We supply spares for rapier looms, and the weft colour selector needs one electromagnet for each colour.
At every pick a cam lays a steel lever on the magnet. The magnet either keeps the lever or lets its spring take it back.

1. Volume and price: 20,000 a year, at no more than €8 each with tooling spread over five years.
2. Room: up to twenty stand face to face at 12 mm pitch, so nothing may be thicker than 12 mm. Across the other way there is 36 mm, not counting the connection blades.
3. Mounting: the loom's rail has a clamped slot for a tail 28.2 mm wide and 10 mm thick, 6 mm deep. The lever's contact plane is 49.8 mm from the slot's floor.
4. Lever: its flat steel face is 30 x 10 mm. The cam presses it on with up to 40 N, and its spring pulls back with 3 to 8 N.
5. Holding: at least 20 N with the magnet at its hottest and the supply 10% low.
6. Release: no more than 1 N may remain once the current is off. The loom runs at up to 600 picks a minute.
7. Supply: 24 V DC, plus or minus 10%, and no more than 100 mA per magnet. A whole row may be left on by mistake, in air at 55 °C.
8. Connection: two push-on receptacles for 2.8 x 0.8 mm tabs to IEC 61210. They come on from one long edge, within 18 mm of the rail. Each takes up to 50 N to push on or pull off.
9. Safety and surroundings: 1,000 V test between the circuit and the metal parts. Oil mist, lint and damp must stay out. Lint burns, so any exposed plastic must meet UL 94 V-0.

---

**What the lever asks of the magnet**

Three cases size the magnet: holding 20 N hot on a low supply, letting go of a 3 N spring, and taking the cam's 40 N at every pick. The 12 mm pitch limits everything else. There is three times as much room in width as in thickness, so the magnet has to be flat.

**Three poles in a 12 mm slice**

| Choice | Taken | Alternative, and why it loses |
|---|---|---|
| Poles | E: wide centre pole, narrow pole on each side | U with two poles: a gap ground into one pole leaves the lever tilted on the other |
| Centre leg | flat, 15 x 3 mm | square, 6.7 mm, same section: with the same insulation and coil it is 6.7 + 1.8 + 4.2 + 0.4 = 13.1 mm thick before any cover |
| Outer legs | separate plates, riveted on | one-piece E: the legs stand in the winder's way, and a pressed leg 2 mm wide and 10 mm deep is hard to fill with powder |
| Enclosure | plastic moulded over the coil | potted case: wall and pouring gap would share 1 mm on each broad face |

From the middle outwards, the half thickness is 1.5 leg + 0.9 bobbin wall + 2.1 coil + 0.2 tape + 1.2 cover = 5.9 mm. The body is therefore 11.8 mm thick.

**Enough flux for 20 N, little enough to let go**

The centre pole has 45 mm² and the outer two have 40 mm² together. From F = Φ²/2μ₀ x (1/45 + 1/40 per mm²), 20 N needs 33 µWb, or 0.73 T at the centre pole.

The lever rests on the outer poles, and the centre pole is ground 0.1 mm back. That gap stops remanence from keeping the lever: I estimate 0.6 N left, against about 3.4 N without the gap, which is more than the weakest spring. At 0.73 T the gap takes 58 ampere-turns.

The coil has 3,300 turns of 0.1 mm wire. A mean turn of 48 mm gives about 345 ohms, so it draws 24/345 = 70 mA and 1.7 W, and gives 230 ampere-turns. At 120 °C and 10% low supply, 230 x 0.9/1.39 = 149 remain. That leaves 91 for the iron and its joints. I estimate a pull of 36 N cold and 26 N in the hot case.

Thicker wire would pull harder, but in a window filled alike the current rises with the fourth power of the diameter. Wire of 0.112 mm would draw about 110 mA, over the driver's limit.

**Getting the current past the iron**

The receptacles come on close to the rail, so the terminals cross a plastic block between coil and yoke. Both pass the same side plate, each through its own notch. One terminal lies above mid-thickness and the other below. On one face, the post of the terminal nearer the coil would bridge the channel in which the other's lead is laid.

Each terminal ends in a post on the far side of the block. The post stands straight for wrapping and dipping, then folds down beside the block, 0.9 mm from it.

A receptacle's 50 N gives 50/(1.6 x 0.8) = 39 MPa in the terminal's neck. On a pull, the shank's shoulders and a plastic-filled hole share the load over 1.92 mm², or 26 MPa on the plastic.

**Pieces and how they are made**

| Piece | Material | Process | What it asks of the shape |
|---|---|---|---|
| Core | sintered steel, zinc plated | pressed, sintered, drilled, sealed with resin | two levels, no undercuts |
| Side plate, 2 | steel DC01, zinc plated | stamped, annealed | one outline for both sides |
| Rivet | steel C10C, zinc plated | bought, 3 x 32, countersunk | flush heads |
| Bobbin | PBT-GF30 V0 | moulded on core and terminals | draft, cored block |
| Terminal, 2 | brass C260, tinned | stamped, post folded later | one outline for both |
| Winding | enamelled copper | wound on the bobbin | rounded former |
| Cover tape | polyester film | wrapped on the winder | flange rims left bare |
| Body | PBT-GF30 V0 | moulded over the set | even cover, draft from mid-thickness |

The price settles two of these. Milling the core from bar would cut away 69% of the metal (3.7 of 12.0 cm³ remain), so it is pressed. One stamping also serves as both side plates. The second plate thus carries notches where no terminal passes. They cost an estimated 4% of the pull, though they also give the wire wraps more clearance.

The poles stay soft. The cam's 40 N on 40 mm² is 1 MPa, or 2 MPa if the lever lands on one pole, and hard faces would keep more magnetism.

**One rivet at the tail, one tongue at the poles**

The tail enters a slot, so the rivet must be flush at both ends. Filling the 3.1 mm hole and the far countersink uses about 2.8 of the 3.8 mm of spare length; the rest is dressed off. One rivet alone would let a plate swing. A tongue on the bobbin, 42 mm from the rivet, fits each plate's window and keeps it in line.

**Order of assembly**

1. Lay core and flat terminals in the mould, and mould the bobbin.
2. Wrap the start lead on its post, wind the coil, and wrap the finish lead.
3. Dip both posts in solder that melts at 296 °C, so that the body's melt can't loosen it. Fold the posts, which slackens the leads.
4. Tape the coil and measure its resistance.
5. Set the side plates on the tongues, rivet them and dress the closing head.
6. Mould the body.
7. Grind all three poles in one pass with a stepped wheel, then oil them and the dressed rivet head.
8. Test resistance, insulation, hold and release.

**Check against the brief**

| Need | Verdict |
|---|---|
| 20,000 a year | Met in the choice of processes: every shaped piece comes from a press or mould, and 80 a day on 250 days leaves 6 minutes for each step in one 8-hour shift, ample for winding 3,300 turns or for either overmoulding |
| €8 | Not costed; the pressed core, shared stampings and single rivet serve it, but piece prices, labour and tooling spread over 100,000 magnets must be added up before release |
| 12 mm thick, 36 mm across | Met: 11.8 mm, and 32.3 mm over the terminal bosses |
| Slot and lever plane | Met: tail 28.2 x 10 x 6 mm, 49.8 mm overall |
| Cam's 40 N | To be tested: 2 MPa with the lever flat on one pole, but more if it lands on an edge. Up to 36,000 blows an hour also wear the outer poles and so close the 0.1 mm gap; how much wear still leaves under 1 N has to be worked out before release |
| Hold 20 N | To be tested; estimate 26 N |
| Remain under 1 N | To be tested; estimate 0.6 N |
| 600 picks a minute | To be tested; L/R is about 2.1 H/345 ohms = 6 ms in a 100 ms pick, but eddy currents and the driver's suppressor add to it |
| 100 mA | Met: 77 mA at 26.4 V |
| Row left on at 55 °C | To be tested; an estimated rise of 50 K gives 105 °C |
| IEC 61210 tabs | Met: 2.8 x 0.8 mm, with the detent hole 1.7 mm from the tip, where the standard has 1.3 to 1.8. At 2.4 mm it would be 0.6 mm too far back: a receptacle's dimple could miss it, and only spring grip would hold. At 1.7 mm it also stays 0.1 mm clear of the coined tip |
| Tabs within 18 mm of the rail | Met: 15.3 mm to the far side of the farther boss |
| 50 N on a tab | To be tested; stresses as above |
| 1,000 V | To be tested; least plastic between live metal and iron is 0.78 mm, at a notch's rounded corner |
| Oil, lint, damp | To be tested; the seal relies on the body bonding to the bobbin and shrinking on the metal |
| UL 94 V-0 | Grade chosen for it; to be tested at the thin covers |

Besides the wear of the gap, two weak spots remain. The ground poles and the dressed rivet head are bare steel and depend on their oil film. That stays open against damp: the buyer must be asked whether they can be re-oiled on the loom, or else they need a lasting coat. A failed coil can't be repaired, so the magnet is replaced whole.

design.py (build123d, millimetres) builds the pieces and their assembly, and ends with product, the parts list, where each made piece names the folder of its shop programs. Its other words: joins: how the copies of a body hold; order: each copy with the way it comes from, and how far; set: formed after fitting; part_of: the larger machine; in_place: wound, tied or threaded where it sits; yearly: how many are made in a year; spec: the ratings, loads, sizes and flows of such a product.

FILE: design.py
"""Selection electromagnet for a rapier loom: an E core and one coil, moulded over."""
from math import pi

from build123d import *


# Body: x = 0 at the pole end, z = 0 on the parting at half thickness
body_l, body_w = 43, 30.2
body_t = 11.8  # leaves play in a row of 12 mm pitch
corner_r, edge_r = 0.6, 0.3
body_draft = 1
step_l, step_h = 8.5, 0.4
boss_w, boss_h, boss_t, rib_w, rib_h = 5.6, 2.1, 2, 3.4, 1.8
gate_h = 1  # the upper boss's rib runs so far past the parting, to take a gate

# Iron: the tail goes into the slot of the loom's magnet rail
pole_out, tail_out = 0.8, 6
pole_x, tail_x = -pole_out, body_l + tail_out
core_w, iron_t, plate_t, iron_r, die_roll = 24.2, 10, 2, 0.5, 0.4
leg_w = 15
air_gap = 0.1  # the centre pole is ground back, so that remanence can't keep the lever
leg_t, yoke_x = 3, 40.5  # centre leg's thickness, inner face of the yoke
rivet_x, rivet_hole, rivet_head, rivet_cone = 44.5, 3.1, 5.2, 90  # a 3 mm rivet, flush at both ends
notch_w, notch_h, notch_r = 3.4, 2.5, 1  # clears a terminal by 0.8
window_l, window_h, window_r = 2.8, 2, 0.5  # takes the bobbin's tongue, which keeps the plate in line

tab_w, tab_l, tab_hole, hole_back, tip_ease = 2.8, 7.9, 1.2, 1.7, 0.4
tab_t, bevel_l, bevel_h = 0.8, 1, 0.18  # the tip is coined to 10 degrees on both faces
neck_w, neck_y, shank_y, shank_end = 1.6, -1.3, -7, -20  # along the terminal, from the face of its boss
anchor_y = -10  # a hole through which the bobbin locks the shank against the receptacle's push and pull
post_w, post_l, fold_y, fold_r = 1.2, 6.8, -25.6, 1.3  # wire post, and its fold at half thickness
tab_x, tab_pitch, tab_z, tab_setback = 38, 7.5, 3.7, 1
flat_end = fold_y - pi / 2 * fold_r - post_l

# Bobbin and coil
bobbin_x, flange_t, flange_w, flange_h, bobbin_draft = 1.8, 1, 22.4, 10, 0.5
bobbin_wall = 0.9
pad_t, pad_h, tongue_l, tongue_lead = 0.9, 5, 1.5, 0.3
slot_w, slot_l, slot_y, slot_pitch, slots = 1.1, 14, 2.5, 2.5, 3  # they core out the terminal block
gate_d, gate_stub = 1.2, 0.1  # what a pin gate leaves on the terminal block
coil_l, coil_depth, tape_t = 24.2, 2.1, 0.2
lead_y, lead_aside = -6.5, 1.9  # each lead's channel runs along the block and turns out beside its post
lead_d, wrap_l = 0.3, 1.5
turns, wire_d, volts, ohms = 3300, 0.1, 24, 345
hold_n = 36  # pull on the lever with the coil cold; 26 are left at 120 C and 10 % low supply
plug_n = 50  # a receptacle's force on and off
tube_w, tube_t = leg_w + 2 * bobbin_wall, leg_t + 2 * bobbin_wall
coil_x = bobbin_x + flange_t
coil_end = coil_x + coil_l
flange_xs = (coil_x - flange_t / 2, coil_end + flange_t / 2)
bobbin_gate = (tab_x - tab_w - slot_pitch / 2, slot_y, flange_h / 2)

# Each terminal on the face of its boss: one above the side plate, one below it
seats = [Location((tab_x, body_w / 2 + boss_h, tab_z)),
         Location((tab_x - tab_pitch, body_w / 2 + boss_h - tab_setback, -tab_z), (0, 180, 0))]
sides = (1, -1)
plate_places = [Location((0, side * core_w / 2, 0), (-90 * side, 0, 0)) for side in sides]
notches = [(seat.position.X, -side) for seat, side in zip(seats, sides)]  # place and edge, on the flat plate
FROM_X = (Align.MIN, Align.CENTER, Align.CENTER)


def make_core(stock=0):
    """Sintered yoke with the centre leg; stock is left on the pole for grinding."""
    with BuildPart() as core:
        with BuildSketch() as yoke:
            with Locations((yoke_x, 0)):
                Rectangle(tail_x - yoke_x, core_w, align=FROM_X[:2])
            fillet(yoke.vertices().group_by(Axis.X)[-1], iron_r)
        extrude(amount=iron_t / 2, both=True)
        with Locations((pole_x + air_gap - stock, 0, 0)):
            Box(yoke_x - pole_x - air_gap + stock, leg_w, leg_t, align=FROM_X)
        with Locations(plate_places[0] * Pos(rivet_x, 0)):
            Hole(rivet_hole / 2)
    return core.part


def make_side_plate():
    """Outer leg, lying flat. One stamping serves both sides: its notches pass the necks on one, and the wraps on the other."""
    with BuildPart() as plate:
        with BuildSketch():
            with Locations((pole_x, 0)):
                Rectangle(tail_x - pole_x, iron_t, align=FROM_X[:2])
            with Locations(*[(x, edge * iron_t / 2) for x, edge in notches]):
                RectangleRounded(notch_w, 2 * notch_h, notch_r, mode=Mode.SUBTRACT)
            with Locations((flange_xs[0], 0)):
                RectangleRounded(window_l, window_h, window_r, mode=Mode.SUBTRACT)
        extrude(amount=plate_t)
        fillet(plate.edges().group_by(Axis.Z)[-1].sort_by(Axis.X)[-1], die_roll)
        with Locations((rivet_x, 0, plate_t)):
            CounterSinkHole(rivet_hole / 2, rivet_head / 2, counter_sink_angle=rivet_cone)
    return plate.part


def make_rivet():
    """As set: it fills its hole and draws both side plates flat on the yoke."""
    with BuildPart() as rivet:
        with BuildSketch(Plane.XZ.offset(-core_w / 2 - plate_t)):
            Circle(rivet_head / 2)
        extrude(amount=plate_t, taper=rivet_cone / 2)
        mirror(about=Plane.XZ)
        Cylinder(rivet_hole / 2, core_w + 2 * plate_t, rotation=(90, 0, 0))
    return rivet.part


def terminal_outline(end_y):
    """From the post's end at end_y over shank, neck and blade to the tip, and back."""
    edge = [(post_w / 2, end_y), (post_w / 2, shank_end), (tab_w / 2, shank_end), (tab_w / 2, shank_y), (neck_w / 2, shank_y),
            (neck_w / 2, neck_y), (tab_w / 2, neck_y), (tab_w / 2, tab_l - tip_ease), (tab_w / 2 - tip_ease, tab_l)]
    return edge + [(-x, y) for x, y in reversed(edge)]


def make_terminal(folded=True):
    """The post stands straight out, 3 mm past all else, to be wrapped and dipped; then it is folded against the bobbin."""
    with BuildPart() as terminal:
        with BuildSketch():
            Polygon(*terminal_outline(fold_y if folded else flat_end), align=None)
            with Locations((0, tab_l - hole_back), (0, anchor_y)):
                Circle(tab_hole / 2, mode=Mode.SUBTRACT)
        extrude(amount=tab_t / 2, both=True)
        with BuildSketch(Plane.YZ):
            Polygon((tab_l - bevel_l, tab_t / 2), (tab_l, tab_t / 2 - bevel_h), (tab_l, tab_t / 2), align=None)
            mirror(about=Plane.XZ)
        extrude(amount=tab_w, both=True, mode=Mode.SUBTRACT)
        if folded:
            with BuildLine(Plane.YZ) as post:
                JernArc((fold_y, 0), (-1, 0), fold_r, 90)
                Line((fold_y - fold_r, -fold_r), (fold_y - fold_r, -fold_r - post_l))
            sweep(terminal.faces().sort_by(Axis.Y)[0], post.wire())
    return terminal.part


def lead_way(seat, width):
    """A lead's way in plan: from the coil along the terminal block, then out of its side to the post."""
    x, post_y = seat.position.X - lead_aside, seat.position.Y + fold_y - fold_r
    with BuildSketch() as way:
        with Locations((coil_end - width, lead_y)):
            Rectangle(x - coil_end + width, width, align=FROM_X[:2])
        with Locations((x, (lead_y + post_y) / 2)):
            Rectangle(width, lead_y - post_y + width)
    return way.sketch


def make_bobbin():
    """Moulded on the centre leg and round both terminals: a tube, two flanges, and a terminal block up to the yoke."""
    with BuildPart() as bobbin:
        with BuildSketch():
            with Locations(*[(x, 0) for x in flange_xs]):
                Rectangle(flange_t, flange_w)
            for seat, end_x in zip(seats, (yoke_x + flange_t, tab_x - tab_pitch / 2)):
                with Locations((flange_xs[1], flange_w / 2)):
                    Rectangle(end_x - flange_xs[1], flange_w / 2 - seat.position.Y - fold_y, align=(Align.MIN, Align.MAX))
        extrude(amount=flange_h / 2, both=True, taper=bobbin_draft)
        split(bisect_by=Plane.YZ.offset(yoke_x), keep=Keep.BOTTOM)
        with BuildSketch(Plane.YZ.offset(flange_xs[0])):
            add(coil_section(0))
        extrude(amount=coil_l + flange_t)
        with Locations(*[(x, 0, 0) for x in flange_xs]):  # pads that the side plates lie on
            Box(pad_t, core_w, pad_h)
        with BuildSketch(Plane.YZ.offset(flange_xs[0])) as tongues:  # one for each side plate's window
            Rectangle(core_w + 2 * tongue_l, window_h)
            chamfer(tongues.vertices(), tongue_lead)
        extrude(amount=pad_t / 2, both=True)
        for seat, side in zip(seats, sides):  # lead channels and coring, down to the tube
            with BuildSketch(Plane.XY.offset(side * flange_h / 2)):
                add(lead_way(seat, slot_w))
                with Locations(*[(seat.position.X - side * (tab_w + n * slot_pitch), slot_y) for n in range(slots)]):
                    Rectangle(slot_w, slot_l)
            extrude(amount=-side * (flange_h - tube_t) / 2, taper=bobbin_draft, mode=Mode.SUBTRACT)
        add([make_core(), *[seat * make_terminal() for seat in seats]], mode=Mode.SUBTRACT)
    return bobbin.part


def coil_section(depth):
    return RectangleRounded(tube_w + 2 * depth, tube_t + 2 * depth, bobbin_wall + depth, mode=Mode.PRIVATE)


def make_winding():
    """The coil. Each lead lies slack on its channel's floor, follows its post, and is wrapped on the post's end."""
    with BuildPart() as winding:
        with BuildSketch(Plane.YZ.offset(coil_x)):
            add(coil_section(coil_depth))
            add(coil_section(0), mode=Mode.SUBTRACT)
        extrude(amount=coil_l)
        for seat, side in zip(seats, sides):
            wrap = (seat * Pos(0, fold_y - fold_r, wrap_l / 2 - fold_r - post_l)).position
            with BuildSketch(Plane.XY.offset(side * tube_t / 2)):
                add(lead_way(seat, lead_d))
                with Locations((wrap.X - lead_aside, wrap.Y)):
                    Rectangle(lead_aside - post_w / 2, lead_d, align=FROM_X[:2])
            extrude(amount=side * lead_d)
            with BuildSketch(Plane.XY.offset(side * tube_t / 2)):
                with Locations((wrap.X - (post_w + lead_d) / 2, wrap.Y)):
                    Rectangle(lead_d, lead_d)
            extrude(amount=wrap.Z - side * tube_t / 2)
            with Locations(wrap):
                Box(post_w + 2 * lead_d, tab_t + 2 * lead_d, wrap_l)
                Box(post_w, tab_t, wrap_l, mode=Mode.SUBTRACT)
    return winding.part


def make_tape():
    with BuildPart() as tape:
        with BuildSketch(Plane.YZ.offset(coil_x)):
            add(coil_section(coil_depth + tape_t))
            add(coil_section(coil_depth), mode=Mode.SUBTRACT)
        extrude(amount=coil_l)
    return tape.part


def mould_insert():
    """All that stands in the body's mould."""
    with BuildPart() as insert:
        add([make_core(), make_bobbin(), make_winding(), Pos(rivet_x, 0) * make_rivet()])
        add([place * make_side_plate() for place in plate_places])
        add([seat * make_terminal() for seat in seats])
        with BuildSketch(Plane.YZ.offset(coil_x - 0.1)):  # the taped coil, tight against the flanges' draft
            add(coil_section(coil_depth + tape_t))
        extrude(amount=coil_l + 0.2)
        with Locations(bobbin_gate):
            Cylinder(gate_d / 2, 2 * gate_stub)
    return insert.part


def body_outside():
    with BuildPart() as outside:
        with BuildSketch() as outline:
            Polygon((0, -body_w / 2), (body_l, -body_w / 2), (body_l, body_w / 2 + step_h),
                    (body_l - step_l + step_h, body_w / 2 + step_h), (body_l - step_l, body_w / 2), (0, body_w / 2), align=None)
            ends = outline.vertices().group_by(Axis.X)
            fillet(ends[0] + ends[-1], corner_r)
        extrude(amount=body_t / 2, both=True, taper=body_draft)
        rims = outside.edges().group_by(Axis.Z)
        fillet(rims[0] + rims[-1], edge_r)
        with Locations(*[seat * Pos(0, -boss_h) for seat in seats]):  # cross-shaped terminal bosses
            Box(boss_w, 2 * boss_h, boss_t)
            Box(rib_w, 2 * rib_h, body_t - 2 * tab_z)
        with Locations((tab_x, body_w / 2, (tab_z - gate_h) / 2)):  # rib from the gate to the side plate's notch
            Box(rib_w, 2 * boss_h, tab_z + gate_h)
    return outside.part


def make_body():
    with BuildPart() as body:
        add(body_outside())
        add(mould_insert(), mode=Mode.SUBTRACT)
    return body.part


if __name__ == "__main__":
    lying = Location((0, 0, body_t / 2))
    side_plate, terminal = make_side_plate(), make_terminal()
    assembly = Compound(children=[
        lying * make_core(),  # Core-1
        *[lying * place * side_plate for place in plate_places],  # Side plate
        lying * Pos(rivet_x, 0) * make_rivet(),  # Rivet-1
        lying * make_bobbin(),  # Bobbin-1
        *[lying * seat * terminal for seat in seats],  # Terminal
        lying * make_winding(),  # Winding-1
        lying * make_tape(),  # Cover tape-1
        lying * make_body(),  # Body-1
    ])

product = {
    "name": "Loom colour-selecting electromagnet",
    "yearly": 20000,
    "part_of": "weft selector of a rapier loom",
    "pieces": {
        # Once the body is moulded, a wheel dressed with the air gap's step grinds all three poles; each piece lists its share
        "Core": {"folder": "core", "material": "sintered steel", "finish": "zinc steel"},
        "Side plate": {"folder": "side_plate", "material": "steel DC01", "finish": "zinc steel"},
        "Rivet": {"bought": "solid countersunk rivet 3x32, 90 degree head", "material": "cold-heading steel C10C", "finish": "zinc steel", "set": True},
        "Bobbin": {"folder": "bobbin", "material": "PBT-GF30 V0", "finish": "black plastic"},
        "Terminal": {"folder": "terminal", "material": "brass C260", "finish": "tin", "set": True},
        "Winding": {"folder": "winding", "material": "copper winding", "finish": "copper"},
        "Cover tape": {"folder": "cover_tape", "material": "insulation winding", "finish": "yellow plastic"},  # adhesive polyester film
        "Body": {"folder": "body", "material": "PBT-GF30 V0", "finish": "black plastic"},
    },
    "joins": [
        *[["Bobbin-1", copy, "overmould"] for copy in ("Core-1", "Terminal-1", "Terminal-2")],
        ["Winding-1", "Bobbin-1", "linked"],
        # Dipped in Pb93.5Sn5Ag1.5, which melts at 296 C and so stays solid in the body's melt
        ["Winding-1", "Terminal-1", "solder"], ["Winding-1", "Terminal-2", "solder"],
        ["Cover tape-1", "Winding-1", "glue"],
        # The rivet's closing head is dressed flush, for the body's mould and the rail's slot
        ["Rivet-1", "Side plate-1", "stake"], ["Rivet-1", "Side plate-2", "stake"],
        *[["Body-1", copy, "overmould"] for copy in
          ("Core-1", "Side plate-1", "Side plate-2", "Bobbin-1", "Terminal-1", "Terminal-2", "Winding-1", "Cover tape-1")],
    ],
    "order": [
        {"put": ["Core-1"]},
        {"put": ["Terminal-1"], "from": [0, 0, 1], "travel": 12},  # core and terminals are laid in the bobbin's mould
        {"put": ["Terminal-2"], "from": [0, 0, -1], "travel": 12},
        {"put": ["Bobbin-1"], "from": [0, 0, 1], "travel": 15},
        {"put": ["Winding-1"], "in_place": "wound"},  # then both posts are dipped, and folded
        {"put": ["Cover tape-1"], "in_place": "wound"},
        {"put": ["Side plate-1"], "from": [0, 1, 0], "travel": 16},
        {"put": ["Side plate-2"], "from": [0, -1, 0], "travel": 6},
        {"put": ["Rivet-1"], "from": [0, -1, 0], "travel": 34},
        {"put": ["Body-1"], "from": [0, 0, 1], "travel": 15},
    ],
    "spec": {
        "volts": volts, "watts": round(volts ** 2 / ohms, 1), "size": [tail_x - pole_x, None, body_t],
        "mates": [["Terminal-1", "tab 2.8 x 0.8"], ["Terminal-2", "tab 2.8 x 0.8"], ["Core-1", "magnet rail slot"]],
        "loads": [{"on": "Core-1", "newtons": hold_n, "way": [-1, 0, 0], "at": [pole_x + air_gap, 0, body_t / 2]},  # the loom's lever, held
                  *[{"on": f"Terminal-{n}", "newtons": plug_n, "way": [0, way, 0],  # a receptacle, pushed on and pulled off
                     "at": list(seat.position + (0, tab_l, body_t / 2))} for n, seat in enumerate(seats, 1) for way in (-1, 1)]],
    },
}
